We run a delivery service between sites whose landing pads lie some way from the door. We need a multirotor cargo drone that flies to the site, lands, and then drives the last stretch on its own wheels.

1. Cargo: 2 kg, in a parcel of up to 200 x 200 x 120 mm. It is loaded at one end, near the ground, and held by our 25 mm webbing straps.
2. Hover without cargo: 15 minutes. Our chargers serve six-cell lithium packs, 22.2 V.
3. If one motor stops in flight with cargo aboard, it must hold its height long enough to land.
4. Landing pad: at most 1.3 m square over the turning propellers. Height at most 600 mm.
5. For the van it must fit a 950 mm square with its propellers on, and be made ready without tools.
6. Two people lift it: at most 18 kg without cargo.
7. On the ground: at least 0.3 m/s, turning on the spot on dry paving with cargo, and 20 mm clear under everything but the wheels.
8. It must survive a loaded landing of 4.5 g on two wheels.
9. It flies in dry weather, but drives over wet ground.
10. A switch on the vehicle and the pilot's radio must each stop the propellers. The wheels must stop within half a second of a lost command link.
11. A damaged propeller arm must be exchangeable without soldering.
12. We need 20 a year. Cost matters as in a middle-priced working machine: no luxury, no toy.

The maker is a small machine-building firm with milling, turning, sheet work, welding, routing and plastic printing. It has regular suppliers for mouldings, castings, extrusions, springs, rubber, circuit boards and surface treatment.

**Design reasoning**

**What it weighs, and what that asks**

I set a budget of 13.5 kg without cargo. With metal tubes and laminate plates the parts may add up to about 15.2 kg, so I size everything for 17.2 kg loaded, or 169 N. A 4.5 g landing on two wheels then puts 17.2 x 9.81 x 4.5 / 2 = 380 N on each wheel.

The motor-out case settles the rotors. Four large rotors lose because the loss of one leaves a corner without lift. Eight in a flat ring survive it, but with 457 mm propellers just touching they need 1.56 m square. So I put eight in four coaxial pairs. In loaded hover each pair lifts 42 N, and one rotor alone gives 49 N at 6,800 rpm. The price is about a fifth of the thrust: 8 x 49 x 0.8 = 314 N in all, 1.86 times the loaded weight.

The 18-inch propeller comes from hover time. Hover takes 2,300 W at 13.5 kg and about 2,750 W at 15.2 kg, where 15 minutes need 690 Wh. Two 22 Ah packs hold 2 x 22 x 22.2 = 977 Wh, or 780 Wh with a fifth kept back. Hover power falls as diameter grows, so 15-inch propellers would need about a fifth more, 830 Wh, and eat into that reserve.

The motors are bought outrunners, 420 rpm per volt, which give 0.0227 N m an ampere. Loaded hover asks for about 0.59 N m against 0.7 rated. With its partner dead, a motor needs about 0.94 N m, under its 1.1 peak but over its rating, so the pilot must land at once.

**Two decks with the parcel between**

A 310 x 400 mm deck carries wheels and cargo. A platform of the same size stands over it on four 18 mm legs and carries the flying half. Packs on the deck would take the parcel's place, so they hang crosswise under the platform. That leaves 217 mm between deck and straps. The main leads hang into this space, to about 145 mm above the deck over a central parcel and lower at the front edge. Cargo therefore goes in from the rear, between socket flanges 230 mm apart.

The rotors stand 495 mm from the centre. The lower propellers turn at leg height, and their tips pass the legs with 36 mm to spare. At 450 mm they would strike them.

**Arms that fold past each other**

With rigid arms and the propellers on, the machine needs 1.02 m square when it stands straight, and still about 0.96 m when turned to its best angle, so the arms must fold. Folding down fails: the leg's near side is 23 mm from the arm's centreline, and the lower motor has a 30.5 mm radius. So each arm swings level through 93 degrees. With the blades turned parallel to the sides, the folded machine fits about 830 mm.

Full thrust of a pair, 78 N at 258 mm, puts 20 N m into the fold. I don't want that on a hinge pin. A fluted collar with an M38 x 1 thread draws two flanges together, and the 5 mm pin only carries the arm while it folds. Disc springs on the pin hold a folded arm where it is put. Hand tightening gives roughly 1 kN, and the faces alone would tip at 1 kN x 18 mm = 18 N m. At full thrust the collar therefore works as part of the tube, and its stiffness needs a test. When the faces open, little but an O-ring's drag keeps the collar from shaking loose and dropping the machine, so each collar needs a hand-set catch against turning back. Its form has to be worked out, since a collar comes tight at no fixed angle.

Arm tubes are 30 x 1 mm aluminium. The body hangs on the arm roots alone, so the tube between saddle and body may carry the full 78 N x 333 mm = 26 N m, which gives 41 MPa. The edge of the dowel's hole sees up to three times that, 123 MPa, about half of 6061-T6's yield of 240. Each root is held twice: by a metal clamp between the body plates and by a printed saddle and cap on the platform. Dowels clock the tubes so that the rotors stand upright.

Each pod has a milled aluminium upper half, which takes the heat of two speed controllers through a shelf, and a printed lower half. The lower motor bolts to an aluminium seat, because plastic under warm, tight screws creeps.

**Wheels that also land**

Steered wheels need linkages and room, so I drive all four and skid. On the spot, a wheel's drive takes sin(atan(127/189)) = 0.56 of its grip. With a friction of 1 that is 0.56 x 42 N x 0.052 m = 1.2 N m. The 150:1 gearmotor is rated at 1.35 N m, and its bridge limits it to about 2.4. At 74 rpm a 104 mm tyre runs 0.40 m/s.

A wheel straight on the gearmotor is too weak for a hard landing: 380 N centred only 21 mm out, with a side force of 0.3 at the tyre, gives (380 x 21 + 114 x 52) / 21.2 = 656 MPa in a 6 mm shaft, with the gearbox's own bearings behind it. So each wheel has an axle in two 6901 bearings, 32 mm apart, in a block whose hub reaches into the wheel. With the same side force, the outer bearing sees 570 + 185 = 755 N, about half its static rating. The gearbox only turns the axle.

The deck is 3 mm 6061 sheet because it takes this landing. I estimate about 130 MPa in it, to be confirmed by a drop test.

**Making twenty**

No mould or die pays at this number. Covers, lower pods, saddles, motor housings and rims are printed in ASA, laid so that the main loads run along the layers where the shape allows. Sockets, clamps, upper pods and bearing blocks are milled from 6061. Collars, sleeves and axles are turned first and then milled. Platform and body plates are routed from phenolic laminate; the deck is laser-cut. Motors, controllers, propellers, gearmotors, bearings, packs and tyres are bought.

**Power and stopping**

Each pack has keyed 250 A plugs, which are also the isolator. At the motors' peak, 8 x 48 / 2 = 192 A flows from each pack, within its 220 A. One power board feeds the upper motors, another the lower, and two links join them. The flight path has no fuse, since one fuse would stop every rotor; a dead short can start a fire. Each controller's feed must get its own fuse, which stops one rotor only, and each pack a slower one; their ratings have to be worked out. Rover and avionics branches are fused at 7 A.

Feeds and signals run inside the arms with 45 mm to spare, of which the fold takes 27. The rover's leads go down inside the rear left leg to a board in a drained box. The arming switch and the radio's kill channel cut the motor outputs. The switch also drops an enable line that shorts the wheel motors.

**Building and mending**

Pods, arms and wheel drives are built on the bench. The arms then go between the body plates, and that airframe is laid in the platform's saddles and capped. Deck and platform are joined by the legs on a flat table. Wheels, propellers and packs come last. To change an arm, I take off cover, upper plate and root cap and pull its plugs and those of the leads that pass through the upper plate.

**Check against the brief**

- Cargo: 2 kg, parcel and straps, met: 230 mm between the flanges for 200, about 145 mm under the leads for 120, and a deck 69 mm above the ground. The deck's slots are 28 mm long. The hanging leads must be kept clear by a holder under the packs, whose form has to be worked out.
- Hover: to be tested. With a fifth of the charge kept back, 16 Ah packs would give 15 minutes at 13.5 kg, but only about 12.5 at 15.2 kg. Carbon tubes and plates would win back only part of those 1.7 kg, at a price. So each pack holds 22 Ah in the same 2 kg and gives 10 x 22 = 220 A; such cells cost more. That makes 12.5 x 22 / 16 = 17 minutes, which leaves room for the weight of the changes still to come.
- Six-cell packs, 22.2 V: met.
- Motor out: to be tested. One rotor gives 49 N against the 42 needed, but the stopped propeller stands in its partner's stream and takes part of that margin. If it takes more than 7 N, the opposite pair must ease off too and the other two carry the rest, up to 78 N each; the flight controller's settings for this have to be worked out. The test must also show how long the motor bears its overload.
- Landing pad: met, 1.16 m square. Height: met, 536 mm.
- Van: met, about 830 mm, by hand.
- Mass: met, 13.5 kg budgeted and 15.2 at the high estimate.
- Speed: met, 0.40 m/s, and 0.36 on packs at 19.8 V. Turning: met, 1.2 N m against 1.35 rated and 2.4 for the few seconds of a turn. Ground clearance: 24 mm under the drives on unloaded tyres, so not shown yet. The tyres may sag 4 mm under the loaded machine; this has to be measured, and more sag calls for firmer foam in them.
- Landing at 4.5 g: bearings met; the rest of the load path, above all deck, platform and printed rims, to be drop-tested.
- Weather: the rover board is boxed. The gearmotors have cooling slots in their cans, which would hang open to the spray, so each printed cradle runs on as a trough, 1.5 mm thick, below and beside its gearmotor up to the deck. The trough is open towards the vehicle's middle, and a 1 mm gap before the motor housing drains it. The wheel bearings are listed as plain 6901 and must be ordered with rubber seals. The flight motors have only shielded bearings and the body is open below. Dry flight met; spray from wet ground to be tested, and so is the gearmotors' heat in their troughs.
- Stopping: the radio's kill channel is provided. The switch on the vehicle is missed: it cuts the motors, but is reached between the front propellers, whose tips pass 700 - 457 = 243 mm apart, so while they turn the radio is the safer way. The switch must move onto a folding boom that ends outside the propellers, between 579 and 650 mm from the centre; its hinge, its lead and its place beside the folded arms have to be worked out. The wheels are set to brake 0.3 s after the flight controller's last message; the time it needs to notice a lost radio link comes on top, so the half second is to be tested. A shorted motor can creep on a slope, and there is no parking brake, so stopping there is missed. One gearmotor on each side must get a brake that a spring closes when its current is cut; its size, its place beside the encoder and its release have to be worked out. It must be held open until the machine has landed, or a hard touchdown with some drift could put 380 N x 0.052 m = 20 N m into the gears, at a friction of 1.
- Arm exchange without soldering: met.
- Twenty a year: met without moulds or dies. Cost: not costed; the parts and hours must be priced before release, and the buyer asked for a price limit.

The model that follows doesn't have the fuses, collar catches, lead holder, switch boom and brakes yet. Its release waits for them.

design.py (build123d, millimetres) builds the pieces and their assembly, and ends with product, the parts list, where each made piece names the folder of its shop programs. Its other words: bodies: what moves as one, the first standing still; joins: how the copies of a body hold; joints: a tree, each at 0 in the pose drawn; stops: copies that meet at the end of a range; rolls: how it runs on the floor; cables: drawn only; order: each copy with the way it comes from, and how far; show: about six seconds of the product at work; along: threaded on before the wire is fixed; carries: the load of its use; yearly: how many are made in a year; spec: the ratings, loads, sizes and flows of such a product; drives: what moves each axis; tools: tool points with their payload; balances: it walks, flies, swims or balances. Part 1 of 3:

FILE: design.py
"""Hybrid cargo drone: eight coaxial rotors on four folding arms, over a four-wheeled cargo deck."""
import functools
import math

from build123d import *


# ---- Levels and main sizes (x along the axles, y fore and aft)
AXLE_Z, DECK_Z, PLATFORM_Z, ARM_Z, COVER_TOP = 52, 66, 350, 390, 430
ROTOR_R = 495
PLATE_W, PLATE_L, PLATE_T, PLATE_CORNER = 310, 400, 3, 3
DECK_TOP, PLATFORM_TOP = DECK_Z + PLATE_T, PLATFORM_Z + PLATE_T
CLEAR3, CLEAR4, CLEAR5 = 3.4, 4.5, 5.5
INSERT_D, INSERT_L, INSERT_HOLE = 4, 5, 7  # M3 heat-set inserts
ARM_ANGLES = [45, 135, 225, 315]
QUADRANTS = [(1, 1), (-1, 1), (-1, -1), (1, -1)]

# ---- Legs
LEG_X, LEG_Y, LEG_D, TUBE_WALL = 135, 180, 18, 1
SOCKET_FLANGE, SOCKET_FLANGE_T, SOCKET_CORNER, SOCKET_PITCH = 40, 4, 4, 30
SOCKET_D, SOCKET_H = 24, 32
SOCKET_SEAT, SOCKET_FLOOR, SOCKET_WAY = 18.1, 2, 16
EAR_X, EAR_Z, EAR_R, EAR_W, EAR_FILLET = 17, 26.5, 5.5, 12, 3.2
SLIT, SAW_D, SAW_AT = 1.5, 50, (16, 39)
LEG_L = PLATFORM_Z - DECK_TOP - 2 * SOCKET_FLOOR
GROMMET_HOLE, GROMMET_D, GROMMET_BORE, GROMMET_LIP = 14, 16, 12, 1.5  # the rover leads pass with their plugs on
CLIP_BORE, CLIP_T, CLIP_W, CLIP_REACH = 6, 1, 8, 9
RUN_X, RUN_Y = -2, 166  # the rover leads' way under the deck, clear of the strap slots
CLIPS = [((-80, RUN_Y), 90), ((-25, RUN_Y), 90), ((RUN_X, 105), 0)]  # place of the loop, and the way to its screw
SLOT_L, SLOT_W, END_SLOT, SIDE_SLOT = 28, 4, (52, 182), (138, 50)
DECK_SPARE = [(105, 0), (105, 50), (-105, 0), (-105, 50), (105, -50), (-105, -50)]
PLATFORM_SPARE = [(x, y) for x in (-29, 29) for y in (-191, -113, 113, 191)] + [(x, y) for x in (110, 146) for y in (-22, 22)]

# ---- Arms (x runs outward from the vehicle's centre)
ARM_D, TUBE_SEAT = 30, 30.1
ROOT_TUBE_FROM = 64
BLOCK_R, BLOCK_L, BLOCK_W, BLOCK_WALL, BLOCK_GAP = 162, 60, 58, 16, 1
BLOCK_WEB_R, BLOCK_ARCH_R, BLOCK_WAIST, BLOCK_EAR_H, BLOCK_SEAT_H = 23, 24, 46, 15, 11
BLOCK_BOLTS = [(21 * a, 22.5 * b) for a, b in QUADRANTS]
FOLD_R, SLEEVE_D, ROOT_SLEEVE_L, ARM_SLEEVE_L = 237, 33, 61, 46
NOSE_D, NOSE_L, NOSE_EDGE, SLEEVE_FLOOR, WIRE_WAY = 36.7, 8, 0.2, 12, 14
LOCK_THREAD, LOCK_PITCH, LOCK_FROM, LOCK_TO, LOCK_RELIEF_D, LOCK_RELIEF_W = 38, 1, -16, -9, 38.3, 2.65  # the thread on the root sleeve, and the relief in the collar
LOCK_OVERSIZE = 0.15  # the collar's thread is cut and gauged so much over size before anodising
PIN_Y, PIN_D, PIN_L, PIN_PRESS, PIN_SPOT, PIN_SPOT_Z = 12.3, 5, 18, 4.97, 6, 9.5
PIN_RUN = 5.1  # free enough for the joint's faces to close before the pin bears
KNUCKLE_R, KNUCKLE_FLANK, KNUCKLE_ROOM, TONGUE_T, NOTCH_Y, FLAT_END = 5, 4.6, 5.25, 10, 5.8, 6.2
# Two nested disc springs press the tongue on the lower lug with 640 N: about 1.2 N m of friction keeps a folded arm where it is put
DISC_D, DISC_BORE, DISC_T, DISC_FREE, DISC_FITTED = 10, 5.2, 1, 1.25, 1.06
FORK_GAP = TONGUE_T + DISC_FITTED
TONGUE_LOW, TONGUE_HIGH = -FORK_GAP / 2, TONGUE_T - FORK_GAP / 2
FOLD_RANGE = 2 * math.degrees(math.atan(KNUCKLE_ROOM / KNUCKLE_R))
COLLAR_D, COLLAR_TO, COLLAR_BORE, COLLAR_NECK = 41, 11, 36.9, 33.3
FLUTES, FLUTE_D, FLUTE_DEPTH, FLUTE_L = 8, 18, 0.5, 21
RING_AT, RING_T, RING_GROOVE, RING_GROOVE_W, RING_D = 43, 0.8, 32, 0.9, 36
DRAG_BORE, DRAG_CORD, DRAG_GROOVE_W = 31, 1.5, 2.15  # an O-ring under the collar's neck, squeezed 23%, keeps it from shaking loose
LINER_D, LINER_BORE, LINER_MOUTH, LINER_FLARE, LINER_L, LINER_FLANGE, LINER_FLANGE_T = 14.08, 11, 13, 2.5, 11.7, 18, 1.5
KEY_D, KEY_L, KEY_HOLE, KEY_PRESS, KEY_SUNK, ROOT_KEY_X, ARM_KEY_X = 2.5, 6, 2.53, 2.48, 0.1, -20, 16  # dowels that clock each tube, so that the rotors stand upright
LEAD_IN = 0.5
BUSH_AT, BUSH_L, BUSH_BORE = 84, 10, 8.5  # rubber, stretched over the arm's 9.7 mm bundle of wires
SLACK_FROM, SLACK_L, SLACK_R, SLACK_TURNS = FOLD_R + 22, 140, 12, 2  # the wires lie coiled in the arm: 45 mm to spare, of which the fold takes 27

# ---- Pods (origin in their middle, at the arm's height; the rotors stand MOTOR_X further out)
MOTOR_X = 3
POD_AT = ROTOR_R - MOTOR_X
POD_R, POD_W, POD_TOP, POD_SPLIT, POD_WALL, POD_CHAMFER, POD_FILLET = 57, 51, 19, -18, 2, 6, 4
POD_ROOF, POD_SEAT_T, POD_SEAT_L, POD_RECESS, POD_POCKET_R = 6, 3, 54, 4, 5.5
POD_BAY_L, POD_LANE_W, POD_LANE_END = 84, 33, 3
POD_SCREWS = [(46 * a, 20.5 * b) for a, b in QUADRANTS]
POD_THREAD = 8
CLAMP_D, CLAMP_L, CLAMP_SEAT, CLAMP_WAY, CLAMP_BORE, CLAMP_FILLET = 34, 34, 35, 24, TUBE_SEAT, 5.2
CLAMP_EAR_L, CLAMP_EAR_W, CLAMP_EAR_Z, CLAMP_EAR_R, CLAMP_SLIT, CLAMP_SLIT_L = 14, 14, -21.5, 4, 2.5, 28
CLAMP_END = -POD_R - CLAMP_L
CLAMP_EAR_X, CLAMP_PITCH = CLAMP_END + CLAMP_EAR_L / 2, 7
CLAMP_SCREWS = [CLAMP_EAR_X + side * CLAMP_PITCH / 2 for side in (-1, 1)]
RIVET_X, RIVET_HOLE, RIVET_HEAD, RIVET_HEAD_T, RIVET_BULB, RIVET_BULB_L = -74, 3.3, 6, 0.9, 4.6, 3
VENT_W, VENT_FROM, VENT_TO, VENT_ROWS = 1.5, 4, 36, [-7.2, -2.4, 2.4, 7.2]
PHASE_HOLE_X, PHASE_HOLE_L, PHASE_HOLE_W = 43, 18, 10
LOWER_R, LOWER_W, LOWER_BOTTOM, LOWER_ROUND, LOWER_WALL, LOWER_FLOOR = 60, 55, -69, 23, 3, 4
LOWER_HOLE_Z, LOWER_HOLE_L, LOWER_HOLE_W = -37, 20, 10
OUTLETS, OUTLET_L, OUTLET_W = [-29, -36], 26, 4  # cooling air leaves the floor behind the lower motor
SEAT_BOSS, SEAT_FLANGE, SEAT_FLANGE_T, SEAT_CORNER, SEAT_PROUD, SEAT_WAY, SEAT_PLAY = 36, 46, 1.5, 6, 0.5, 16, 0.3
SEAT_T = SEAT_PROUD + LOWER_FLOOR + SEAT_FLANGE_T
HEAD_BORE = 6.2  # for an M3 head
COLUMN_D, COLUMN_HOLE, COLUMN_BORE, COLUMN_GRIP = 12, 5.3, 8, 6.5
POD_BUSH_D, POD_BUSH_BORE, POD_BUSH_FLANGE, POD_BUSH_FLANGE_T = 5, 3.2, 7.5, 1.5
COLUMN_SQUEEZE = 0.3  # the screw squeezes the printed column so far before its bush seats on the shelf
POD_BUSH_L = COLUMN_GRIP - COLUMN_SQUEEZE
ESC_L, ESC_W, ESC_H, ESC_X, ESC_PAD, TIE_W, TIE_T = 52, 26, 9, 4, 0.5, 3.6, 1.2
SHELF_T, SHELF_PLAY, SHELF_NOTCH_X, SHELF_NOTCH_W, SHELF_AIR_D, TIE_SLOT = 2, 0.3, -25, 22, 18, (6, 2.4)
SHELF_Z = POD_SPLIT - SHELF_T
ROOT_TUBE_L = FOLD_R - SLEEVE_FLOOR - ROOT_TUBE_FROM
ARM_TUBE_FROM = FOLD_R + SLEEVE_FLOOR
ARM_TUBE_L = POD_AT + CLAMP_END + CLAMP_SEAT - ARM_TUBE_FROM

# ---- Motors and propellers
MOTOR_D, MOTOR_H, MOTOR_BASE_D, MOTOR_BASE_T, MOTOR_CIRCLE = 61, 39, 52, 5, 30  # the motor's standard face: four M4 on a 30 mm circle
MOTOR_HOLES = [(MOTOR_CIRCLE / 2 * math.cos(math.radians(a)), MOTOR_CIRCLE / 2 * math.sin(math.radians(a))) for a in ARM_ANGLES]
MOTOR_AXIS_WAY = 10
MOTOR_SHAFT, MOTOR_TUBE, MOTOR_BEARING_D, MOTOR_BEARING_W, MOTOR_BEARINGS = 6, 18, 15, 5, (1.5, 24)
STACK_FROM, STACK_H, STACK_R, YOKE_R, TOOTH_W, SLOTS, POLES = 10, 18, 25, 29.3, 4.5, 12, 14
AIR_GAP, MAGNET_T, MAGNET_W, YOKE_T = 0.4, 1.5, 9.5, 2.5  # the magnets and the steel ring behind them
PROP_R, PROP_HUB_D, PROP_HUB_T, PROP_PILOT, PROP_PITCH = 228.6, 22, 4.5, 4, 12  # the standard propeller seat: a 4 mm pilot and two M3 12 mm apart
PROP_CAP_D, PROP_CAP_T = 19, 2.5
# radius, chord, blade angle, thickness, leading edge's y and z
BLADE = [(9.5, 10, 0, 3.2, 5, 1.7), (20, 15, 3, 3.6, 6.5, 2.2), (34, 20, 9, 3.4, 7, 3), (55, 32, 15, 3.3, 7.5, 3.6), (80, 42, 15.5, 3.2, 8, 3.8), (112, 40, 13.5, 2.9, 8, 3.6),
         (150, 32, 11, 2.3, 7.5, 3.2), (190, 23, 9, 1.7, 6.5, 3), (215, 16, 7.5, 1.3, 5.5, 2.8), (PROP_R, 9, 6, 1, 4, 2.6)]
BLADE_ANGLES = [-63, -87, 4, -33, 17, 74, 72, -85]  # four upper rotors, then four lower
CLOCKWISE = [1, 3, 4, 6]

# ---- Centre body
COVER_W, COVER_CHAMFER, COVER_H, COVER_WALL, COVER_BOSS, COVER_GRIP = 200, 44, 45, 2, 11, 5
WINDOW_X, WINDOW_W, WINDOW_H = 20, 20, 16
BODY_W, BODY_CHAMFER, BODY_T, BODY_GAP = 180, 39, 3, 38
BODY_LOW, BODY_HIGH = ARM_Z - BODY_GAP / 2, ARM_Z + BODY_GAP / 2
BODY_TOP = BODY_HIGH + BODY_T
HALF_R, HALF_W, HALF_T, HALF_GAP, HALF_BOLT = 80, 46, 32, 0.6, (10, 19)
POST_D, POST_THREAD, POSTS = 6, 8, [(80, 0), (0, 80), (-80, 0), (0, -80)]
PDB_W, PDB_CHAMFER, PDB_T, PDB_PITCH, PDB_HOLE = 70, 10, 2, 30.5, 3.2  # the 30.5 mm stack pattern
SPACER_D, SPACER_SHORT, SPACER_LONG = 6, 5, 13
PDB_LEVELS = [BODY_LOW + SPACER_SHORT, BODY_LOW + SPACER_SHORT + PDB_T + SPACER_LONG]
PDB_HOLES = [(PDB_PITCH / 2 * a, PDB_PITCH / 2 * b) for a, b in QUADRANTS]
MAIN_PAD, MAIN_HOLE, LINK_PAD, LINK_HOLE = (8, -28), 5.3, (-27, 6), 4.4
TERMINAL_D, TERMINAL_L, TERMINAL_PIN = 7, 14, 5.2
# keyed sockets on a power board: distance of the pins from its middle, their pitch and hole, and the body's width and height
FEED, BRANCH = (28, 7.2, 2.7, 15.6, 8.4), (24, 5, 1.9, 10.2, 5.2)  # XT60, XT30
SOCKET_BACK, SOCKET_BODY, SOCKET_NOSE, SHROUD_T, SHROUD_L = 2, 8, 7.5, 0.8, 16
SENSE_X, SENSE_SIZE = 33, (12, 6, 4.8)  # JST PH
GRIP_Y, GRIP_T, GRIP_W, GRIP_H, GRIP_BORE, GRIP_BOLT, LEAD_LANES = -84, 10, 56, 5.5, 5.4, 24, [16, 8, -8, -16]  # squeezes the 6 mm leads by a tenth
MAIN_D, FEED_D, PHASE_D, ROVER_D, SIGNAL_D = 6, 3.5, 3, 2.5, 2
LEAD_Z = BODY_LOW + GRIP_H
SIGNAL_SLOT, SENSE_SLOT, BRANCH_SLOT, ROVER_SLOT = (46, 26, 10), (50, 14, 8), (66, 16, 10), (-24, 72, 14)
FC_W, FC_H, FC_PAD_W, FC_PAD_T, FC_PORT, FC_PORT_DEPTH, FC_PLUG = 46, 12, 40, 2, 15, 3, (6, 6, 4)
# bought cased units: size, and the middle of the underside
UNITS = {"Power module": ((36, 22, 10), (0, 49, BODY_TOP)), "Radio receiver": ((22, 36, 9), (-53, 0, BODY_TOP)), "Telemetry radio": ((40, 18, 9), (0, -62, BODY_TOP))}
SWITCH_SIZE, SWITCH_Y = (18, 16, 22), -88
SWITCH_HOLES, SWITCH_THREAD = [(-5, 4), (5, 4)], 5
MAST_Y, MAST_LEAN, MAST_D, MAST_L, MAST_SEAT = -40, 10, 10, 87, 10.3
FOOT_D, FOOT_T, FOOT_BOSS, FOOT_H = 33, 4, 16, 14
FOOT_PAD, FOOT_PAD_W = 6, 26  # 4 clear of the flight controller
FOOT_SCREWS = [(9 * a, 9 * b) for a, b in QUADRANTS]
DISH_D, DISH_T, DISH_SHIFT, DISH_CONE, DISH_CONE_L, DISH_GAP = 52, 5, -4, (19, 13), 23, 1.5
GNSS_D, GNSS_T, GNSS_HOLE_X = 65, 9, 20
MAST_FOOT_Z = COVER_TOP + FOOT_T + 1
MAST_TIP = (MAST_L * math.sin(math.radians(MAST_LEAN)), MAST_Y, MAST_FOOT_Z + MAST_L * math.cos(math.radians(MAST_LEAN)))
GNSS_LEAD_X = 12.5

# ---- Packs and straps
PACK_L, PACK_W, PACK_H, PACK_EDGE, PACK_GAP = 205, 90, 60, 4, 0.5
MAT_L, MAT_W, MAT_T = 180, 170, 2
PACK_Z = PLATFORM_Z - MAT_T - PACK_H
STRAP_X, STRAP_Y, STRAP_W, STRAP_T = 50, 163, 22, 1.5
BRACKET_PITCH, BRACKET_POST, BRACKET_H, BAR_W, BAR_H, BAR_R = 36, 11, 15, 8, 6, 2
PLUG_D, PLUG_L, PLUG_DEPTH, PLUG_PIN, PLUG_NOSE, PLUG_PLAY = 13, 36, 12, 8, 10.6, 0.1
PLUG_FLAT, RED_KEYS, BLACK_KEYS = 4.8, 2, 3  # flats on the nose: neither colour enters the other
BALANCE_PLUG = (18, 6, 12)
PAIR_L = 2 * PLUG_L - PLUG_DEPTH

# ---- Wheel drives (x outward along the axle, from the vehicle's middle; z from the axle)
WHEEL_X, WHEEL_Y, WHEEL_D, WHEEL_W = 189, 127, 104, 42
TREAD_H, TREAD_PIN, TREAD_COUNT, TYRE_SHOULDER, TYRE_WALL = 2, 3.6, 44, 8, 2
TREAD_ROWS = [(0, 0), (5.4, 0), (10.8, 0), (16.2, 24)]
RIM_D, RIM_SEAT, RIM_WALL, RIM_DISH_T, RIM_HUB_D, RIM_RIBS = 83, 80, 3, 2.4, 32, 12
RIM_RIB_H, RIM_HUB_L, RIM_HUB_BORE = 18, 19, 25  # the hub reaches over the axle's flange and carries deep ribs for the landing
HEX_AF, HEX_L, HEX_FROM, HEX_PLAY = 17, 8, 198, 0.3  # the 17 mm hexagon of one-eighth buggy wheels
RIM_FACE = WHEEL_X + WHEEL_W / 2
CAP_D, CAP_T, CAP_RECESS_D, CAP_RECESS = 26, 7, 11, 2
AXLE_FROM, AXLE_D, AXLE_NECK, AXLE_FLANGE_D, AXLE_FLANGE_L, AXLE_THREAD, AXLE_BORE_L = 127.5, 11.98, 15, 24, 6, 14, 15
D_BORE, D_FLAT, D_PILOT, D_PILOT_L = 6.08, 2.55, 5, 45  # the gearmotor's 6 mm D-shaft drives by its flat, and finds its own place in 0.05 a side
CIRCLIP_D, CIRCLIP_T, CIRCLIP_GROOVE, CIRCLIP_GROOVE_W = 15.5, 1, 11.5, 1.1  # DIN 471
DRIVE_W, DRIVE_H, DRIVE_L, DRIVE_SPLIT = 56, 42, 20, 135
DRIVE_TOP = DECK_Z - AXLE_Z
BEARING_BORE, BEARING_D, BEARING_W, BEARING_RACE, BEARING_LIP, BEARING_LIP_D = 12, 24, 6, 15.8, 1, 21  # 6901
BEARING_SEAT = 23.98  # N7
# The block's hub reaches into the wheel. A 4.5 g landing on two wheels, with a side force of 0.3, puts 760 N on the outer bearing, half of its static rating
HUB_D, HUB_END, BEARING_FROM = 27, 177, 138
BEARING_END = HUB_END - BEARING_LIP
RACE_SPACER_L, RACE_SPACER_D = BEARING_END - BEARING_FROM - 2 * BEARING_W, 23.9
PILOT_D, PILOT_BORE, PILOT_ROOM, PILOT_L, PILOT_HOLE = 23.94, 12.03, 20, 16.7, 24.3  # centres the gearbox's boss in the bearings' seat
BLOCK_SCREWS, BLOCK_THREAD, BLOCK_POCKET_DEPTH = [(x, y) for x in (139.5, 150.5) for y in (20, -20)], 7, 15
BLOCK_POCKETS = [(19, -19, 14, 13), (22.5, -10, 7, 22)]  # middle y and z, width, height
GEAR_SCREW_X, GEAR_SCREW_BORE = 151.5, 6  # four long screws draw gearmotor, housing and block together
GEAR_D, GEAR_L, GEAR_FACE, GEAR_DROP, GEAR_CIRCLE = 37, 24, 121, 7, 31  # 37 mm spur gearmotor
CAN_D, CAN_L, ENCODER_L, GEAR_BOSS_D, GEAR_BOSS_L, GEAR_SHAFT_D, GEAR_SHAFT_L, GEAR_FLAT = 33, 47, 17, 12, 6, 6, 21, 2.5
CAN_END = GEAR_FACE - GEAR_L - CAN_L
GEAR_SCREWS = [(GEAR_CIRCLE / 2 * math.cos(math.radians(a)), GEAR_CIRCLE / 2 * math.sin(math.radians(a)) - GEAR_DROP) for a in (0, 180, 240, 300)]
HOUSING_PLAY, CRADLE_GAP, CRADLE_FOAM = 0.3, 2, 3  # the motor hangs on its block alone; squeezed foam steadies its can and lets the deck flex
CRADLE_FROM, CRADLE_T, CRADLE_TIP, GUSSET_W, GUSSET_TIP_H, GUSSET_H = 58, 12, 26, 9, 8, 24
CRADLE_SCREWS = [(64, 23.5), (64, -23.5), (31, 23.5), (31, -23.5)]
TROUGH_T, TROUGH_TO = 1.5, DRIVE_SPLIT - DRIVE_L - 1  # the cradle's trough keeps spray off the gearmotor, and drains by the gap before the housing
BOX_W, BOX_L, BOX_H, BOX_WALL, BOX_SCREW, BOX_BOSS = 94, 108, 22, 2, (51, 30), 9
BOARD_W, BOARD_L, BOARD_T, BOARD_HOLE, BOARD_LIFT = 86, 84, 1.6, (38, 20), 6
BOARD_Z = DECK_Z - BOX_H + BOX_WALL + BOARD_LIFT
BOX_END, BOX_WINDOW, DRAIN_D, DRAINS = 10, (80, 13), 3, [(41, -40), (-41, 40)]
SEAL_L, SEAL_T, SEAL_H, SEAL_Y = 84, 6, 9.5, (BOX_L - BOX_END) / 2  # two foam strips at each end, 13 high when free, close round the leads
# keyed plug and socket pairs on the rover board: size, and the places of their middles
SOCKETS = {"Drive socket": ((17.4, 12, 6), [(30 * a, 35 * b) for a, b in QUADRANTS]), "Supply socket": ((10.2, 12, 5.2), [(-9, 35)]), "Link socket": ((10, 12, 4.8), [(8, 35)])}
SUPPLY_PINS, SUPPLY_HOLE = [(-6.5, 28), (-11.5, 28)], 1.9  # XT30, minus and then plus

UP, DOWN = (Align.CENTER, Align.CENTER, Align.MIN), (Align.CENTER, Align.CENTER, Align.MAX)


def turned(point, angle):
    """A point in plan, turned about the origin."""
    c, s = math.cos(math.radians(angle)), math.sin(math.radians(angle))
    return (point[0] * c - point[1] * s, point[0] * s + point[1] * c, *point[2:])


def mirrored(point):
    return [(point[0] * a, point[1] * b) for a, b in QUADRANTS]


LEGS = mirrored((LEG_X, LEG_Y))
SOCKET_HOLES = mirrored((SOCKET_PITCH / 2, SOCKET_PITCH / 2))
LEG_BOLTS = [(x + u, y + v) for x, y in LEGS for u, v in SOCKET_HOLES]
ROOT_BOLTS = [turned((BLOCK_R + u, v), a) for a in ARM_ANGLES for u, v in BLOCK_BOLTS]
BRACKETS = mirrored((STRAP_X, STRAP_Y))
BRACKET_BOLTS = [(x + side * BRACKET_PITCH / 2, y) for x, y in BRACKETS for side in (-1, 1)]
HALF_BOLTS = [turned((HALF_R + u, v), a) for a in ARM_ANGLES for u, v in mirrored(HALF_BOLT)]
DRIVE_SCREWS = BLOCK_SCREWS + CRADLE_SCREWS
DECK_SCREWS = [(a * u, b * WHEEL_Y + a * v) for a, b in QUADRANTS for u, v in DRIVE_SCREWS]
CABLE_LEG = LEGS[1]
CLIP_SCREWS = [(x + turned((CLIP_REACH, 0), a)[0], y + turned((CLIP_REACH, 0), a)[1]) for (x, y), a in CLIPS]
GRIP_BOLTS = [(side * GRIP_BOLT, GRIP_Y) for side in (1, -1)]
SWITCH_SCREWS = [(WINDOW_X + x, SWITCH_Y + y) for x, y in SWITCH_HOLES]
# A power board's heavy pins, plus and then minus
MAIN_PINS, LINK_PINS = [(side * MAIN_PAD[0], MAIN_PAD[1]) for side in (-1, 1)], [(LINK_PAD[0], side * LINK_PAD[1]) for side in (-1, 1)]
FEED_PINS = [turned((FEED[0], side * FEED[1] / 2), a) for a in ARM_ANGLES for side in (1, -1)]
BRANCH_PINS = [(side * BRANCH[1] / 2, BRANCH[0]) for side in (1, -1)]



def make_platform():
    with BuildPart() as part:
        with BuildSketch():
            RectangleRounded(PLATE_W, PLATE_L, PLATE_CORNER)
            for points, d in ((LEG_BOLTS + ROOT_BOLTS, CLEAR4), (BRACKET_BOLTS + PLATFORM_SPARE, CLEAR3), ([CABLE_LEG], GROMMET_HOLE)):
                with Locations(*points):
                    Circle(d / 2, mode=Mode.SUBTRACT)
        extrude(amount=PLATE_T)
    return part.part


def make_deck():
    with BuildPart() as part:
        with BuildSketch():
            RectangleRounded(PLATE_W, PLATE_L, PLATE_CORNER)
            for points, d in ((LEG_BOLTS, CLEAR4), (DECK_SCREWS + mirrored(BOX_SCREW) + CLIP_SCREWS + DECK_SPARE, CLEAR3), ([CABLE_LEG], GROMMET_HOLE)):
                with Locations(*points):
                    Circle(d / 2, mode=Mode.SUBTRACT)
            for slot, angle in ((END_SLOT, 0), (SIDE_SLOT, 90)):  # for 25 mm cargo straps
                with Locations(*mirrored(slot)):
                    SlotOverall(SLOT_L, SLOT_W, rotation=angle, mode=Mode.SUBTRACT)
        extrude(amount=PLATE_T)
    return part.part


def octagon(width, corner):
    with BuildSketch(mode=Mode.PRIVATE) as sketch:
        Rectangle(width, width)
        chamfer(sketch.vertices(), corner)
    return sketch.sketch


def make_lower_plate():
    with BuildPart() as part:
        with BuildSketch():
            add(octagon(BODY_W, BODY_CHAMFER))
            with Locations(*HALF_BOLTS, *POSTS, *PDB_HOLES, *GRIP_BOLTS):
                Circle(CLEAR3 / 2, mode=Mode.SUBTRACT)
        extrude(amount=BODY_T)
    return part.part


def make_upper_plate():
    with BuildPart() as part:
        with BuildSketch():
            add(octagon(BODY_W, BODY_CHAMFER))
            with Locations(*HALF_BOLTS, *POSTS, *SWITCH_SCREWS):
                Circle(CLEAR3 / 2, mode=Mode.SUBTRACT)
            with PolarLocations(SIGNAL_SLOT[0], 4, ARM_ANGLES[0]):  # cable ways
                SlotOverall(*SIGNAL_SLOT[1:], rotation=90, mode=Mode.SUBTRACT)
            for (radius, *size), angle in ((SENSE_SLOT, 0), (BRANCH_SLOT, 90)):
                with PolarLocations(radius, 1, angle):
                    SlotOverall(*size, rotation=90, mode=Mode.SUBTRACT)
            with Locations(ROVER_SLOT[:2]):
                Circle(ROVER_SLOT[2] / 2, mode=Mode.SUBTRACT)
        extrude(amount=BODY_T)
    return part.part



def tube(d, length, plane=Plane.XY, wall=TUBE_WALL):
    with BuildPart() as part:
        with BuildSketch(plane):
            Circle(d / 2)
            Circle(d / 2 - wall, mode=Mode.SUBTRACT)
        extrude(amount=length)
    return part.part


def make_leg():
    return tube(LEG_D, LEG_L)


def make_mast_rod():
    return tube(MAST_D, MAST_L)


ROOT_TUBE_KEYS = [HALF_R - ROOT_TUBE_FROM, FOLD_R + ROOT_KEY_X - ROOT_TUBE_FROM]
ARM_TUBE_KEY, ARM_TUBE_RIVET = ARM_KEY_X - SLEEVE_FLOOR, POD_AT + RIVET_X - ARM_TUBE_FROM


def make_root_tube():
    with BuildPart() as part:
        add(tube(ARM_D, ROOT_TUBE_L, Plane.YZ))
        with Locations(*[(x, 0) for x in ROOT_TUBE_KEYS]):
            Cylinder(KEY_HOLE / 2, ARM_D, align=DOWN, mode=Mode.SUBTRACT)
    return part.part


def make_arm_tube():
    with BuildPart() as part:
        add(tube(ARM_D, ARM_TUBE_L, Plane.YZ))
        with Locations((ARM_TUBE_KEY, 0)):
            Cylinder(KEY_HOLE / 2, ARM_D, align=DOWN, mode=Mode.SUBTRACT)
        with BuildSketch(Plane.XZ):
            with Locations((ARM_TUBE_RIVET, 0)):
                Circle(RIVET_HOLE / 2)
        extrude(amount=ARM_D, both=True, mode=Mode.SUBTRACT)
    return part.part


# ======== Leg socket

def socket_plan():
    """The boss with the footprint of its ears."""
    with BuildSketch(mode=Mode.PRIVATE) as sketch:
        Circle(SOCKET_D / 2)
        Rectangle(EAR_X + EAR_R, EAR_W, align=(Align.MIN, Align.CENTER))
        fillet(sketch.vertices().filter_by(lambda v: 0 < v.X < SOCKET_D / 2), EAR_FILLET + 2)
    return sketch.sketch


def ear_relief():
    """What is cut away under and round the ears, seen along the clamp screw."""
    left, right = SOCKET_D / 2 + LEAD_IN, EAR_X + EAR_R + 10
    with BuildSketch(mode=Mode.PRIVATE) as sketch:
        with Locations((left, SOCKET_FLANGE_T)):
            RectangleRounded(right - left, EAR_Z - EAR_R - SOCKET_FLANGE_T, EAR_FILLET, align=Align.MIN)
        with Locations((EAR_X, SOCKET_FLANGE_T + EAR_FILLET)):
            Rectangle(right - EAR_X, SOCKET_H, align=Align.MIN)
        with Locations((EAR_X, EAR_Z)):
            Circle(EAR_R, mode=Mode.SUBTRACT)
    return sketch.sketch


def make_leg_socket():
    with BuildPart() as part:
        with BuildSketch():
            RectangleRounded(SOCKET_FLANGE, SOCKET_FLANGE, SOCKET_CORNER)
            with Locations(*SOCKET_HOLES):
                Circle(CLEAR4 / 2, mode=Mode.SUBTRACT)
        extrude(amount=SOCKET_FLANGE_T)
        with BuildSketch(Plane.XY.offset(SOCKET_FLANGE_T)):
            add(socket_plan())
        extrude(amount=SOCKET_H - SOCKET_FLANGE_T)
        with BuildSketch(Plane.XZ):
            add(ear_relief())
            with Locations((EAR_X, EAR_Z)):
                Circle(CLEAR4 / 2)
        extrude(amount=SOCKET_D / 2, both=True, mode=Mode.SUBTRACT)
        with Locations((0, 0, SOCKET_H)):
            CounterSinkHole(SOCKET_SEAT / 2, LEG_D / 2 + LEAD_IN, SOCKET_H - SOCKET_FLOOR, 90)
            Hole(SOCKET_WAY / 2)
        with BuildSketch(Plane.XZ):
            with Locations(SAW_AT):
                Circle(SAW_D / 2)
        extrude(amount=SLIT / 2, both=True, mode=Mode.SUBTRACT)
    return part.part


# ======== Root blocks

def root_bore():
    """Half section of the seat: the tube inboard, the sleeve outboard."""
    step = FOLD_R - ROOT_SLEEVE_L - BLOCK_R - 0.2
    with BuildSketch(mode=Mode.PRIVATE) as sketch:
        Polygon((-BLOCK_L, 0), (BLOCK_L, 0), (BLOCK_L, SLEEVE_D / 2), (step, SLEEVE_D / 2), (step, ARM_D / 2), (-BLOCK_L, ARM_D / 2), align=None)
    return sketch.sketch


def make_root_saddle():
    with BuildPart() as part:
        with BuildSketch(Plane.XY.offset(PLATFORM_TOP - ARM_Z)):
            with GridLocations(BLOCK_L - BLOCK_WALL, 0, 2, 1):
                RectangleRounded(BLOCK_WALL, BLOCK_W, 2)
        extrude(amount=ARM_Z - PLATFORM_TOP)
        with BuildSketch(Plane.YZ):
            Circle(BLOCK_WEB_R)
        extrude(amount=BLOCK_L / 2 - BLOCK_WALL, both=True)
        split(bisect_by=Plane.XY.offset(-BLOCK_GAP / 2), keep=Keep.BOTTOM)
        revolve(root_bore(), Axis.X, mode=Mode.SUBTRACT)
        with Locations(*BLOCK_BOLTS):
            Hole(CLEAR4 / 2)
    return part.part


def make_root_cap():
    with BuildPart() as part:
        with BuildSketch(Plane.YZ):
            Circle(BLOCK_ARCH_R)
            Rectangle(BLOCK_WAIST, 2 * (BLOCK_EAR_H - 1))
            Rectangle(BLOCK_WAIST, 3 * BLOCK_ARCH_R, mode=Mode.INTERSECT)
        extrude(amount=BLOCK_L / 2, both=True)
        with BuildSketch():
            with GridLocations(BLOCK_L - BLOCK_WALL, 0, 2, 1):
                RectangleRounded(BLOCK_WALL, BLOCK_W, 2)
        extrude(amount=BLOCK_EAR_H)
        split(bisect_by=Plane.XY.offset(BLOCK_GAP / 2), keep=Keep.TOP)
        revolve(root_bore(), Axis.X, mode=Mode.SUBTRACT)
        with Locations(*[(x, y, BLOCK_ARCH_R) for x, y in BLOCK_BOLTS]):
            CounterBoreHole(CLEAR4 / 2, 4, BLOCK_ARCH_R - BLOCK_SEAT_H)
    return part.part


# ======== Folding joint (origin in the joint's face). The collar is a union nut: it screws onto the root, and its shoulder draws the arm's flange against the root's face.
# Hand tight (5 N m, 1 kN) the joint is one tube, whose collar takes full thrust, 21 N m, at 20 MPa. The knuckle under it only carries the arm while it folds

def revolved(points, axis=Axis.X):
    """A turned body from its half section, given as (place along the axis, diameter)."""
    with BuildPart() as part:
        with BuildSketch(Plane.XY if axis == Axis.X else Plane.ZX):
            with BuildLine():
                Polyline(*[(x, d / 2) for x, d in points], close=True)
            make_face()
        revolve(axis=axis)
    return part.part


def knuckle_waste(way):
    """What is cut from beside and beyond a knuckle that points along way, seen along its pin."""
    reach = 3 * KNUCKLE_R
    with BuildSketch(mode=Mode.PRIVATE) as sketch:
        with Locations((way * reach / 2, PIN_Y)):
            Rectangle(reach, 4 * reach)
        with Locations((0, PIN_Y)):
            Circle(KNUCKLE_R, mode=Mode.SUBTRACT)
        with Locations((way * reach / 2, PIN_Y - KNUCKLE_FLANK)):
            Rectangle(reach, reach, align=(Align.CENTER, Align.MAX))
        with Locations((way * -FLAT_END / 2, PIN_Y + KNUCKLE_R + 3)):
            SlotCenterToCenter(FLAT_END, 6)
        with Locations((way * reach / 2, 0)):
            Rectangle(reach, NOSE_D, align=(Align.CENTER, Align.MAX))
    return sketch.sketch


ROOT_SLEEVE_OUTSIDE = [(KNUCKLE_R, NOSE_D), (LOCK_TO + 0.65, NOSE_D), (LOCK_TO, LOCK_THREAD), (LOCK_FROM, LOCK_THREAD), (LOCK_FROM, SLEEVE_D),
                       (-ROOT_SLEEVE_L + 0.3, SLEEVE_D), (-ROOT_SLEEVE_L, SLEEVE_D - 0.6)]
ARM_SLEEVE_OUTSIDE = [(-KNUCKLE_R, NOSE_D), (NOSE_L - NOSE_EDGE, NOSE_D), (NOSE_L, NOSE_D - 2 * NOSE_EDGE), (NOSE_L, DRAG_BORE), (NOSE_L + DRAG_GROOVE_W, DRAG_BORE),
                      (NOSE_L + DRAG_GROOVE_W, SLEEVE_D), (RING_AT, SLEEVE_D), (RING_AT, RING_GROOVE), (RING_AT + RING_GROOVE_W, RING_GROOVE),
                      (RING_AT + RING_GROOVE_W, SLEEVE_D), (ARM_SLEEVE_L - 0.3, SLEEVE_D), (ARM_SLEEVE_L, SLEEVE_D - 0.6)]


def sleeve_inside(end):
    """From the tube's mouth at end, through the wire way, to the knuckle."""
    way = math.copysign(1, end)
    return [(end, TUBE_SEAT + 0.8), (end - way * 0.4, TUBE_SEAT), (way * SLEEVE_FLOOR, TUBE_SEAT), (way * SLEEVE_FLOOR, WIRE_WAY + 2 * LEAD_IN), (way * (SLEEVE_FLOOR - LEAD_IN), WIRE_WAY),
            (-way * KNUCKLE_R, WIRE_WAY)]


def make_root_sleeve():
    with BuildPart() as part:
        add(revolved(ROOT_SLEEVE_OUTSIDE + sleeve_inside(-ROOT_SLEEVE_L)))
        extrude(knuckle_waste(1), amount=NOSE_D, both=True, mode=Mode.SUBTRACT)
        with BuildSketch(Plane.YZ.offset(-KNUCKLE_ROOM)):  # room for the fork's two lugs
            with Locations((NOTCH_Y + 10, TONGUE_HIGH + 10), (NOTCH_Y + 10, TONGUE_LOW - 10)):
                RectangleRounded(20, 20, 1.5)
        extrude(amount=3 * KNUCKLE_R, mode=Mode.SUBTRACT)
        with Locations((0, PIN_Y)):
            Hole(PIN_PRESS / 2)
        with Locations((ROOT_KEY_X, 0)):
            Cylinder(KEY_HOLE / 2, SLEEVE_D, align=DOWN, mode=Mode.SUBTRACT)
    return part.part


def make_arm_sleeve():
    with BuildPart() as part:
        add(revolved(ARM_SLEEVE_OUTSIDE + sleeve_inside(ARM_SLEEVE_L)))
        extrude(knuckle_waste(-1), amount=NOSE_D, both=True, mode=Mode.SUBTRACT)
        with BuildSketch(Plane.YZ.offset(KNUCKLE_ROOM)):  # room for the tongue and the disc springs
            Rectangle(NOSE_D, FORK_GAP, align=(Align.MIN, Align.CENTER))
        extrude(amount=-3 * KNUCKLE_R, mode=Mode.SUBTRACT)
        with Locations((0, PIN_Y, NOSE_D / 2)):
            CounterBoreHole(PIN_RUN / 2, PIN_SPOT / 2, NOSE_D / 2 - PIN_SPOT_Z)
        with Locations((ARM_KEY_X, 0)):
            Cylinder(KEY_HOLE / 2, SLEEVE_D, align=DOWN, mode=Mode.SUBTRACT)
    return part.part


COLLAR_OUTSIDE = [(LOCK_FROM, COLLAR_D - 0.6), (LOCK_FROM + 0.3, COLLAR_D), (COLLAR_TO - 1, COLLAR_D), (COLLAR_TO, COLLAR_D - 2)]
COLLAR_INSIDE = [(COLLAR_TO, COLLAR_NECK), (NOSE_L + 0.3, COLLAR_NECK), (NOSE_L, COLLAR_NECK + 0.6), (NOSE_L, COLLAR_BORE), (LOCK_TO + LOCK_RELIEF_W, COLLAR_BORE),
                 (LOCK_TO + LOCK_RELIEF_W, LOCK_RELIEF_D), (LOCK_TO, LOCK_RELIEF_D), (LOCK_TO, LOCK_THREAD), (LOCK_FROM, LOCK_THREAD)]
FLUTE_R = COLLAR_D / 2 - FLUTE_DEPTH + FLUTE_D / 2


def make_lock_collar():
    with BuildPart() as part:
        add(revolved(COLLAR_OUTSIDE + COLLAR_INSIDE))
        with BuildSketch(Plane.YZ.offset(COLLAR_TO)):
            with PolarLocations(FLUTE_R, FLUTES):
                Circle(FLUTE_D / 2)
        extrude(amount=-FLUTE_L, mode=Mode.SUBTRACT)
    return part.part


def make_disc_springs():
    """The nested pair as it is pressed."""
    return revolved([(0, DISC_D), (DISC_T, DISC_D), (DISC_FITTED, DISC_BORE), (DISC_FITTED - DISC_T, DISC_BORE)], Axis.Z)


LINER_OUTSIDE = [(LINER_L, LINER_D - 0.4), (LINER_L - LEAD_IN, LINER_D), (0, LINER_D), (0, LINER_FLANGE), (-LINER_FLANGE_T, LINER_FLANGE)]
LINER_INSIDE = [(-LINER_FLANGE_T, LINER_MOUTH), (LINER_FLARE - LINER_FLANGE_T, LINER_BORE), (LINER_L - LINER_FLARE, LINER_BORE), (LINER_L, LINER_MOUTH)]


def make_wire_liner():
    """Keeps the wires off the sleeve's edges and on its axis; origin on the sleeve's floor"""
    return revolved(LINER_OUTSIDE + LINER_INSIDE, Axis.Z)


def make_cable_sleeve():
    return tube(ARM_D - 2 * TUBE_WALL, BUSH_L, wall=(ARM_D - BUSH_BORE) / 2 - TUBE_WALL)


def make_stop_ring():
    with BuildPart() as part:
        add(tube(RING_D, RING_T, wall=(RING_D - RING_GROOVE) / 2))
        Box(RING_D, 3, 3 * RING_T, align=(Align.MIN, Align.CENTER, Align.CENTER), mode=Mode.SUBTRACT)
    return part.part


def make_collar_o_ring():
    with BuildPart() as part:
        Torus((DRAG_BORE + DRAG_CORD) / 2, DRAG_CORD / 2)
    return part.part


# ======== Pods

def pod_plan():
    with BuildSketch(mode=Mode.PRIVATE) as sketch:
        Circle(POD_R)
        Rectangle(POD_R, POD_W, align=(Align.MAX, Align.CENTER))
        Rectangle(3 * POD_R, POD_W, mode=Mode.INTERSECT)
        chamfer(sketch.vertices().filter_by(lambda v: v.X < 1 - POD_R and abs(v.Y) > 1), POD_CHAMFER)
        fillet(sketch.vertices().filter_by(lambda v: v.X > 1), POD_FILLET)
    return sketch.sketch


def pod_room():
    with BuildSketch(mode=Mode.PRIVATE) as sketch:
        RectangleRounded(POD_BAY_L, POD_W - 2 * POD_WALL, POD_POCKET_R)
        RectangleRounded(2 * (POD_R - POD_LANE_END), POD_LANE_W, POD_POCKET_R)
    return sketch.sketch


def pod_recesses():
    """The two hollows in the roof, before and behind the motor's seat."""
    with BuildSketch(mode=Mode.PRIVATE) as sketch:
        add(pod_plan())
        offset(amount=-POD_WALL)
        with Locations((MOTOR_X, 0)):
            Rectangle(POD_SEAT_L, 2 * POD_W, mode=Mode.SUBTRACT)
        offset(amount=-POD_POCKET_R)
        offset(amount=POD_POCKET_R)
    return sketch.sketch


def clamp_section():
    with BuildSketch(mode=Mode.PRIVATE) as sketch:
        Circle(CLAMP_D / 2)
        Rectangle(CLAMP_EAR_W, CLAMP_EAR_R - CLAMP_EAR_Z, align=(Align.CENTER, Align.MAX))
        fillet(sketch.vertices().filter_by(lambda v: abs(v.X) < CLAMP_EAR_W and -CLAMP_D / 2 < v.Y < -1), CLAMP_FILLET)
    return sketch.sketch


def clamp_relief():
    """What is cut away between the ears and the housing, seen along the clamp screw."""
    with BuildSketch(mode=Mode.PRIVATE) as sketch:
        with Locations((CLAMP_END + CLAMP_EAR_L, POD_SPLIT)):
            Rectangle(CLAMP_L, 10, align=(Align.MIN, Align.MAX))
        with Locations((CLAMP_EAR_X, CLAMP_EAR_Z - CLAMP_EAR_R / 2)):
            Rectangle(2 * CLAMP_EAR_L, 10, align=(Align.CENTER, Align.MAX))
        with Locations((CLAMP_EAR_X, CLAMP_EAR_Z)):
            RectangleRounded(CLAMP_EAR_L, 2 * CLAMP_EAR_R, CLAMP_EAR_R / 2, mode=Mode.SUBTRACT)
    return sketch.sketch


def make_pod_housing():
    with BuildPart() as part:
        with BuildSketch(Plane.YZ.offset(CLAMP_END)):
            add(clamp_section())
        extrude(amount=CLAMP_L)
        with BuildSketch(Plane.XZ):
            add(clamp_relief())
        extrude(amount=CLAMP_D, both=True, mode=Mode.SUBTRACT)
        with BuildSketch(Plane.XY.offset(POD_SPLIT)):
            add(pod_plan())
        extrude(amount=POD_TOP - POD_SPLIT)
        with BuildSketch(Plane.XY.offset(POD_SPLIT)):
            add(pod_room())
        extrude(amount=POD_TOP - POD_ROOF - POD_SPLIT, mode=Mode.SUBTRACT)
        with BuildSketch(Plane.XY.offset(POD_SPLIT)):
            with Locations((MOTOR_X, 0)):
                RectangleRounded(POD_SEAT_L - 2 * POD_WALL, POD_W - 2 * POD_WALL, POD_POCKET_R)
        extrude(amount=POD_TOP - POD_SEAT_T - POD_SPLIT, mode=Mode.SUBTRACT)
        with BuildSketch(Plane.XY.offset(POD_TOP)):
            add(pod_recesses())
        extrude(amount=-POD_RECESS, mode=Mode.SUBTRACT)
        with BuildSketch(Plane.XY.offset(POD_TOP)):
            with Locations((MOTOR_X, 0)):
                Circle(MOTOR_AXIS_WAY / 2)
                with Locations(*MOTOR_HOLES):
                    Circle(CLEAR4 / 2)
            with Locations((PHASE_HOLE_X, 0)):
                SlotOverall(PHASE_HOLE_L, PHASE_HOLE_W, rotation=90)
        extrude(amount=-2 * POD_ROOF, mode=Mode.SUBTRACT)
        with Locations(*[Pos(x, y, POD_SPLIT) * Rot(180, 0, 0) for x, y in POD_SCREWS]):
            CounterBoreHole(1.25, 1.5, POD_THREAD, POD_THREAD + 2)
        add(revolved([(CLAMP_END, 0), (CLAMP_END, CLAMP_BORE + 1), (CLAMP_END + LEAD_IN, CLAMP_BORE), (CLAMP_END + CLAMP_SEAT, CLAMP_BORE), (CLAMP_END + CLAMP_SEAT, CLAMP_WAY),
                      (-POD_BAY_L / 2, CLAMP_WAY), (-POD_BAY_L / 2, 0)]), mode=Mode.SUBTRACT)
        with BuildSketch():
            with Locations((CLAMP_END, 0)):
                SlotOverall(2 * CLAMP_SLIT_L, CLAMP_SLIT)
        extrude(amount=-CLAMP_D, mode=Mode.SUBTRACT)
        with BuildSketch(Plane.XZ):
            with Locations(*[(side * (VENT_FROM + VENT_TO) / 2, z) for side in (1, -1) for z in VENT_ROWS]):
                SlotOverall(VENT_TO - VENT_FROM, VENT_W)
            with Locations((RIVET_X, 0)):
                Circle(RIVET_HOLE / 2)
        extrude(amount=POD_W, both=True, mode=Mode.SUBTRACT)
        with Locations(*[Pos(x, CLAMP_EAR_W / 2, CLAMP_EAR_Z) * Rot(-90, 0, 0) for x in CLAMP_SCREWS]):  # clear in one ear, tapped in the other
            CounterBoreHole(1.5, CLEAR3 / 2, CLAMP_EAR_W / 2, CLAMP_EAR_W)
    return part.part


def bowl(radius, bottom, corner, width):
    """A round-bottomed upright drum, cut flat on both sides."""
    with BuildPart() as part:
        with Locations((0, 0, bottom)):
            Cylinder(radius, POD_SPLIT - bottom, align=UP, rotation=(0, 0, 90))
        fillet(part.edges().sort_by(Axis.Z)[0], corner)
        Box(3 * radius, width, -3 * bottom, mode=Mode.INTERSECT)
    return part.part


def shelf_plan(play=0):
    with BuildSketch(mode=Mode.PRIVATE) as sketch:
        Circle(POD_R + play)
        Rectangle(3 * POD_R, POD_W + 2 * play, mode=Mode.INTERSECT)
    return sketch.sketch


def seat_plan(width, play=0):
    with BuildSketch(mode=Mode.PRIVATE) as sketch:
        RectangleRounded(width + 2 * play, width + 2 * play, SEAT_CORNER + play)
    return sketch.sketch


def make_lower_pod():
    outside = bowl(LOWER_R, LOWER_BOTTOM, LOWER_ROUND, LOWER_W)
    with BuildPart() as columns:
        with Locations(*[(x, y, POD_SPLIT) for x, y in POD_SCREWS]):
            Cylinder(COLUMN_D / 2, -LOWER_BOTTOM, align=DOWN)
        add(bowl(LOWER_R - 0.5, LOWER_BOTTOM + 0.5, LOWER_ROUND - 0.5, LOWER_W - 1), mode=Mode.INTERSECT)
    with BuildPart() as part:
        add(outside)
        add(bowl(LOWER_R - LOWER_WALL, LOWER_BOTTOM + LOWER_FLOOR, LOWER_ROUND - LOWER_WALL, LOWER_W - 2 * LOWER_WALL), mode=Mode.SUBTRACT)
        add(columns)
        with BuildSketch(Plane.XY.offset(POD_SPLIT)):  # the shelf locates it
            add(shelf_plan(SHELF_PLAY))
        extrude(amount=-SHELF_T, mode=Mode.SUBTRACT)
        with Locations(*[Pos(x, y, LOWER_BOTTOM) * Rot(180, 0, 0) for x, y in POD_SCREWS]):
            CounterBoreHole(COLUMN_HOLE / 2, COLUMN_BORE / 2, SHELF_Z - COLUMN_GRIP - LOWER_BOTTOM)
        with BuildSketch(Plane.XY.offset(LOWER_BOTTOM)):
            with Locations((MOTOR_X, 0)):
                add(seat_plan(SEAT_BOSS, SEAT_PLAY))
            with Locations(*[(x, 0) for x in OUTLETS]):
                SlotOverall(OUTLET_L, OUTLET_W, rotation=90)
        extrude(amount=2 * LOWER_FLOOR, mode=Mode.SUBTRACT)
        with BuildSketch(Plane.YZ):
            with Locations((0, LOWER_HOLE_Z)):
                SlotOverall(LOWER_HOLE_L, LOWER_HOLE_W)
        extrude(amount=2 * LOWER_R, mode=Mode.SUBTRACT)
    return part.part


def make_motor_seat():
    """Bonded through the lower pod's floor. The motor's screws clamp only metal, and its base stands clear of the plastic; origin on the motor's face"""
    with BuildPart() as part:
        extrude(seat_plan(SEAT_BOSS), amount=SEAT_T)
        with BuildSketch(Plane.XY.offset(SEAT_T)):
            add(seat_plan(SEAT_FLANGE))
        extrude(amount=-SEAT_FLANGE_T)
        Hole(SEAT_WAY / 2)
        with Locations(*MOTOR_HOLES):
            Hole(CLEAR4 / 2)
    return part.part


POD_BUSH_OUTSIDE = [(POD_BUSH_L, POD_BUSH_D - 0.6), (POD_BUSH_L - 0.3, POD_BUSH_D), (0, POD_BUSH_D), (0, POD_BUSH_FLANGE), (-POD_BUSH_FLANGE_T, POD_BUSH_FLANGE)]


def make_pod_bush():
    """Takes a pod screw's force past the plastic to the shelf"""
    return revolved(POD_BUSH_OUTSIDE + [(-POD_BUSH_FLANGE_T, POD_BUSH_BORE), (POD_BUSH_L, POD_BUSH_BORE)], Axis.Z)

def make_controller_shelf():
    """Carries a speed controller on each face and passes their heat to the housing's whole rim; air goes down through its two openings"""
    with BuildPart() as part:
        with BuildSketch():
            add(shelf_plan())
            with Locations((SHELF_NOTCH_X, 0)):
                RectangleRounded(LOWER_R, SHELF_NOTCH_W, 4, align=(Align.MAX, Align.CENTER), mode=Mode.SUBTRACT)
            with Locations((PHASE_HOLE_X, 0)):
                Circle(SHELF_AIR_D / 2, mode=Mode.SUBTRACT)
            with Locations(*[(ESC_X, side * (ESC_W + TIE_T) / 2) for side in (1, -1)]):
                SlotOverall(*TIE_SLOT, mode=Mode.SUBTRACT)
            with Locations(*POD_SCREWS):
                Circle(CLEAR3 / 2, mode=Mode.SUBTRACT)
        extrude(amount=SHELF_T)
    return part.part


def make_controller_tie():
    """Round both controllers"""
    high = 2 * (ESC_H + ESC_PAD) + SHELF_T
    with BuildPart() as part:
        with BuildSketch(Plane.YZ):
            RectangleRounded(ESC_W + 2 * TIE_T, high + 2 * TIE_T, TIE_T)
            Rectangle(ESC_W, high, mode=Mode.SUBTRACT)
        extrude(amount=TIE_W / 2, both=True)
    return part.part


def make_rivet():
    """A blind rivet as set, through the clamp and the tube's wall."""
    grip = (CLAMP_D - ARM_D) / 2 + TUBE_WALL + 0.2
    return revolved([(RIVET_HEAD_T, 2), (RIVET_HEAD_T, RIVET_HEAD - 2), (0.3, RIVET_HEAD), (0, RIVET_HEAD), (0, RIVET_HOLE), (-grip, RIVET_HOLE), (-grip, RIVET_BULB),
                     (-grip - RIVET_BULB_L / 2, RIVET_BULB), (-grip - RIVET_BULB_L, RIVET_HOLE), (-grip - RIVET_BULB_L, 0), (0, 0), (0, 2)], Axis.Z)


def cased(size, corner=2):
    with BuildPart() as part:
        with BuildSketch():
            RectangleRounded(size[0], size[1], corner)
        extrude(amount=size[2])
    return part.part


def make_speed_controller():
    with BuildPart() as part:
        add(cased((ESC_L, ESC_W, ESC_H)))
        with Locations((0, 0, ESC_H)):
            with GridLocations(0, 4, 1, 6):
                Box(ESC_L, 2, 1.5, align=DOWN, mode=Mode.SUBTRACT)
    return part.part


# ======== Flight motor: one bought outrunner, 12 slots and 14 poles

def make_motor_base():
    low, high = MOTOR_BEARINGS
    with BuildPart() as part:
        add(revolved([(0, MOTOR_BEARING_D), (0, MOTOR_BASE_D), (3, MOTOR_BASE_D), (6.5, MOTOR_D - 2), (6.5, MOTOR_D - 5), (MOTOR_BASE_T, MOTOR_BASE_D), (MOTOR_BASE_T, MOTOR_TUBE),
                      (high + MOTOR_BEARING_W, MOTOR_TUBE), (high + MOTOR_BEARING_W, MOTOR_BEARING_D), (high, MOTOR_BEARING_D), (high, MOTOR_BEARING_D - 2),
                      (low + MOTOR_BEARING_W, MOTOR_BEARING_D - 2), (low + MOTOR_BEARING_W, MOTOR_BEARING_D)], Axis.Z))
        with Locations(*MOTOR_HOLES):
            Hole(2)
        with BuildSketch():  # air inlets; the leads leave by the first
            with PolarLocations(MOTOR_D / 2, 4):
                RectangleRounded(17, 14, 4)
        extrude(amount=MOTOR_BASE_T, mode=Mode.SUBTRACT)
    return part.part


def make_motor_core():
    with BuildPart() as part:
        with BuildSketch(Plane.XY.offset(STACK_FROM)):
            Circle(STACK_R / 2)
            with PolarLocations(0, SLOTS):
                Rectangle(STACK_R, TOOTH_W, align=(Align.MIN, Align.CENTER))
            with PolarLocations(STACK_R, SLOTS):
                Rectangle(4, 10.5)
            Circle(STACK_R, mode=Mode.INTERSECT)
            Circle(MOTOR_TUBE / 2, mode=Mode.SUBTRACT)
        extrude(amount=STACK_H)
    return part.part


def make_motor_winding():
    inner, outer, overhang = 14, STACK_R - 2.2, 2.5
    with BuildPart() as part:
        with BuildSketch(Plane.XY.offset(STACK_FROM - overhang)):
            with PolarLocations(0, SLOTS):
                Polygon((inner, -3.4), (outer, -5.6), (outer, 5.6), (inner, 3.4), align=None)
        extrude(amount=STACK_H + 2 * overhang)
        with BuildSketch(Plane.XY.offset(STACK_FROM)):
            with PolarLocations(0, SLOTS):
                Rectangle(STACK_R, TOOTH_W, align=(Align.MIN, Align.CENTER))
        extrude(amount=STACK_H, mode=Mode.SUBTRACT)
        add(tube(2 * outer - 4, 1, Plane.XY.offset(STACK_FROM - overhang - 1), 3))
    return part.part


def make_motor_magnets():
    with BuildPart() as part:
        with BuildSketch(Plane.XY.offset(STACK_FROM)):
            Circle(YOKE_R)
            Circle(YOKE_R - YOKE_T, mode=Mode.SUBTRACT)
            with PolarLocations(STACK_R + AIR_GAP, POLES):
                Rectangle(MAGNET_T, MAGNET_W, align=(Align.MIN, Align.CENTER))
        extrude(amount=STACK_H)
    return part.part


def make_motor_bell():
    low, high = MOTOR_BEARINGS[0] - 0.1, MOTOR_BEARINGS[1] + MOTOR_BEARING_W + 0.1
    top, pilot = MOTOR_H - 1.5, MOTOR_H + PROP_HUB_T + PROP_CAP_T
    with BuildPart() as part:
        add(revolved([(0.4, 0), (0.4, 8.5), (low, 8.5), (low, MOTOR_SHAFT - 0.06), (high, MOTOR_SHAFT - 0.06), (high, 8.5), (31, 8.5), (31, 20), (34.5, 20), (34.5, MOTOR_D - 10), (29, 2 * YOKE_R), (7, 2 * YOKE_R),
                      (7, MOTOR_D - 1), (7.5, MOTOR_D), (29, MOTOR_D), (32, MOTOR_D - 4), (top - 0.7, MOTOR_D - 5), (top, MOTOR_D - 6.5), (top, 22), (MOTOR_H, 20), (MOTOR_H, PROP_PILOT), (pilot, PROP_PILOT), (pilot, 0)], Axis.Z))
        with BuildSketch(Plane.XY.offset(30.5)):  # cooling windows
            with PolarLocations(MOTOR_D / 2, 10):
                SlotOverall(19, 6.5)
        extrude(amount=10, mode=Mode.SUBTRACT)
        with Locations((0, 0, MOTOR_H)):
            with GridLocations(PROP_PITCH, 0, 2, 1):
                Hole(1.5, 7)
    return part.part


def make_motor_bearing():
    with BuildPart() as part:
        add(tube(MOTOR_BEARING_D, MOTOR_BEARING_W, wall=(MOTOR_BEARING_D - MOTOR_SHAFT) / 2))
        for z in (0, MOTOR_BEARING_W - 0.3):
            add(tube(MOTOR_BEARING_D - 2.4, 0.3, Plane.XY.offset(z), 1.8), mode=Mode.SUBTRACT)
    return part.part


def aerofoil(radius, chord, angle, thickness, y, z):
    back = [(0, 0), (0.08, 0.62), (0.3, 1), (0.65, 0.72), (1, 0.1)]
    belly = [(0, 0), (0.08, -0.16), (0.3, -0.02), (0.65, 0.1), (1, -0.1)]
    with BuildSketch(Plane(origin=(radius, y, z), x_dir=(0, -math.cos(math.radians(angle)), -math.sin(math.radians(angle))), z_dir=(-1, 0, 0)), mode=Mode.PRIVATE) as sketch:
        with BuildLine():
            upper = Spline(*[(u * chord, v * thickness * 0.8) for u, v in back])
            lower = Spline(*[(u * chord, v * thickness * 0.8) for u, v in belly])
            Line(upper @ 1, lower @ 1)
        make_face()
    return sketch.sketch


@functools.cache
def make_propeller_ccw():
    sections = [aerofoil(*row) for row in BLADE]
    with BuildPart() as blade:
        loft(sections)
    with BuildPart() as part:
        Cylinder(PROP_HUB_D / 2, PROP_HUB_T, align=UP)
        with PolarLocations(0, 2):
            add(blade.part)
        Hole(PROP_PILOT / 2 + 0.02)
        with GridLocations(PROP_PITCH, 0, 2, 1):
            Hole(1.6)
    return part.part


def make_propeller_cw():
    return mirror(make_propeller_ccw(), Plane.XZ)


PROP_CAP_OUTSIDE = [(PROP_CAP_T, PROP_CAP_D - 1), (PROP_CAP_T - 0.5, PROP_CAP_D), (0, PROP_CAP_D)]
PROP_CAP_BORE = 4.1


def make_propeller_cap():
    with BuildPart() as part:
        add(revolved(PROP_CAP_OUTSIDE + [(0, PROP_CAP_BORE), (PROP_CAP_T, PROP_CAP_BORE)], Axis.Z))
        with GridLocations(PROP_PITCH, 0, 2, 1):
            Hole(1.6)
    return part.part


# ======== Centre body

def clamp_half_section():
    with BuildSketch(mode=Mode.PRIVATE) as sketch:
        with Locations((0, HALF_GAP / 2)):
            Rectangle(HALF_W, (BODY_GAP - HALF_GAP) / 2, align=(Align.CENTER, Align.MIN))
        Circle(ARM_D / 2, mode=Mode.SUBTRACT)
    return sketch.sketch


def make_clamp_half():
    with BuildPart() as part:
        with BuildSketch(Plane.YZ):
            add(clamp_half_section())
        extrude(amount=HALF_T / 2, both=True)
        with Locations(*mirrored(HALF_BOLT)):
            Hole(CLEAR3 / 2)
        Hole(KEY_PRESS / 2)
    return part.part
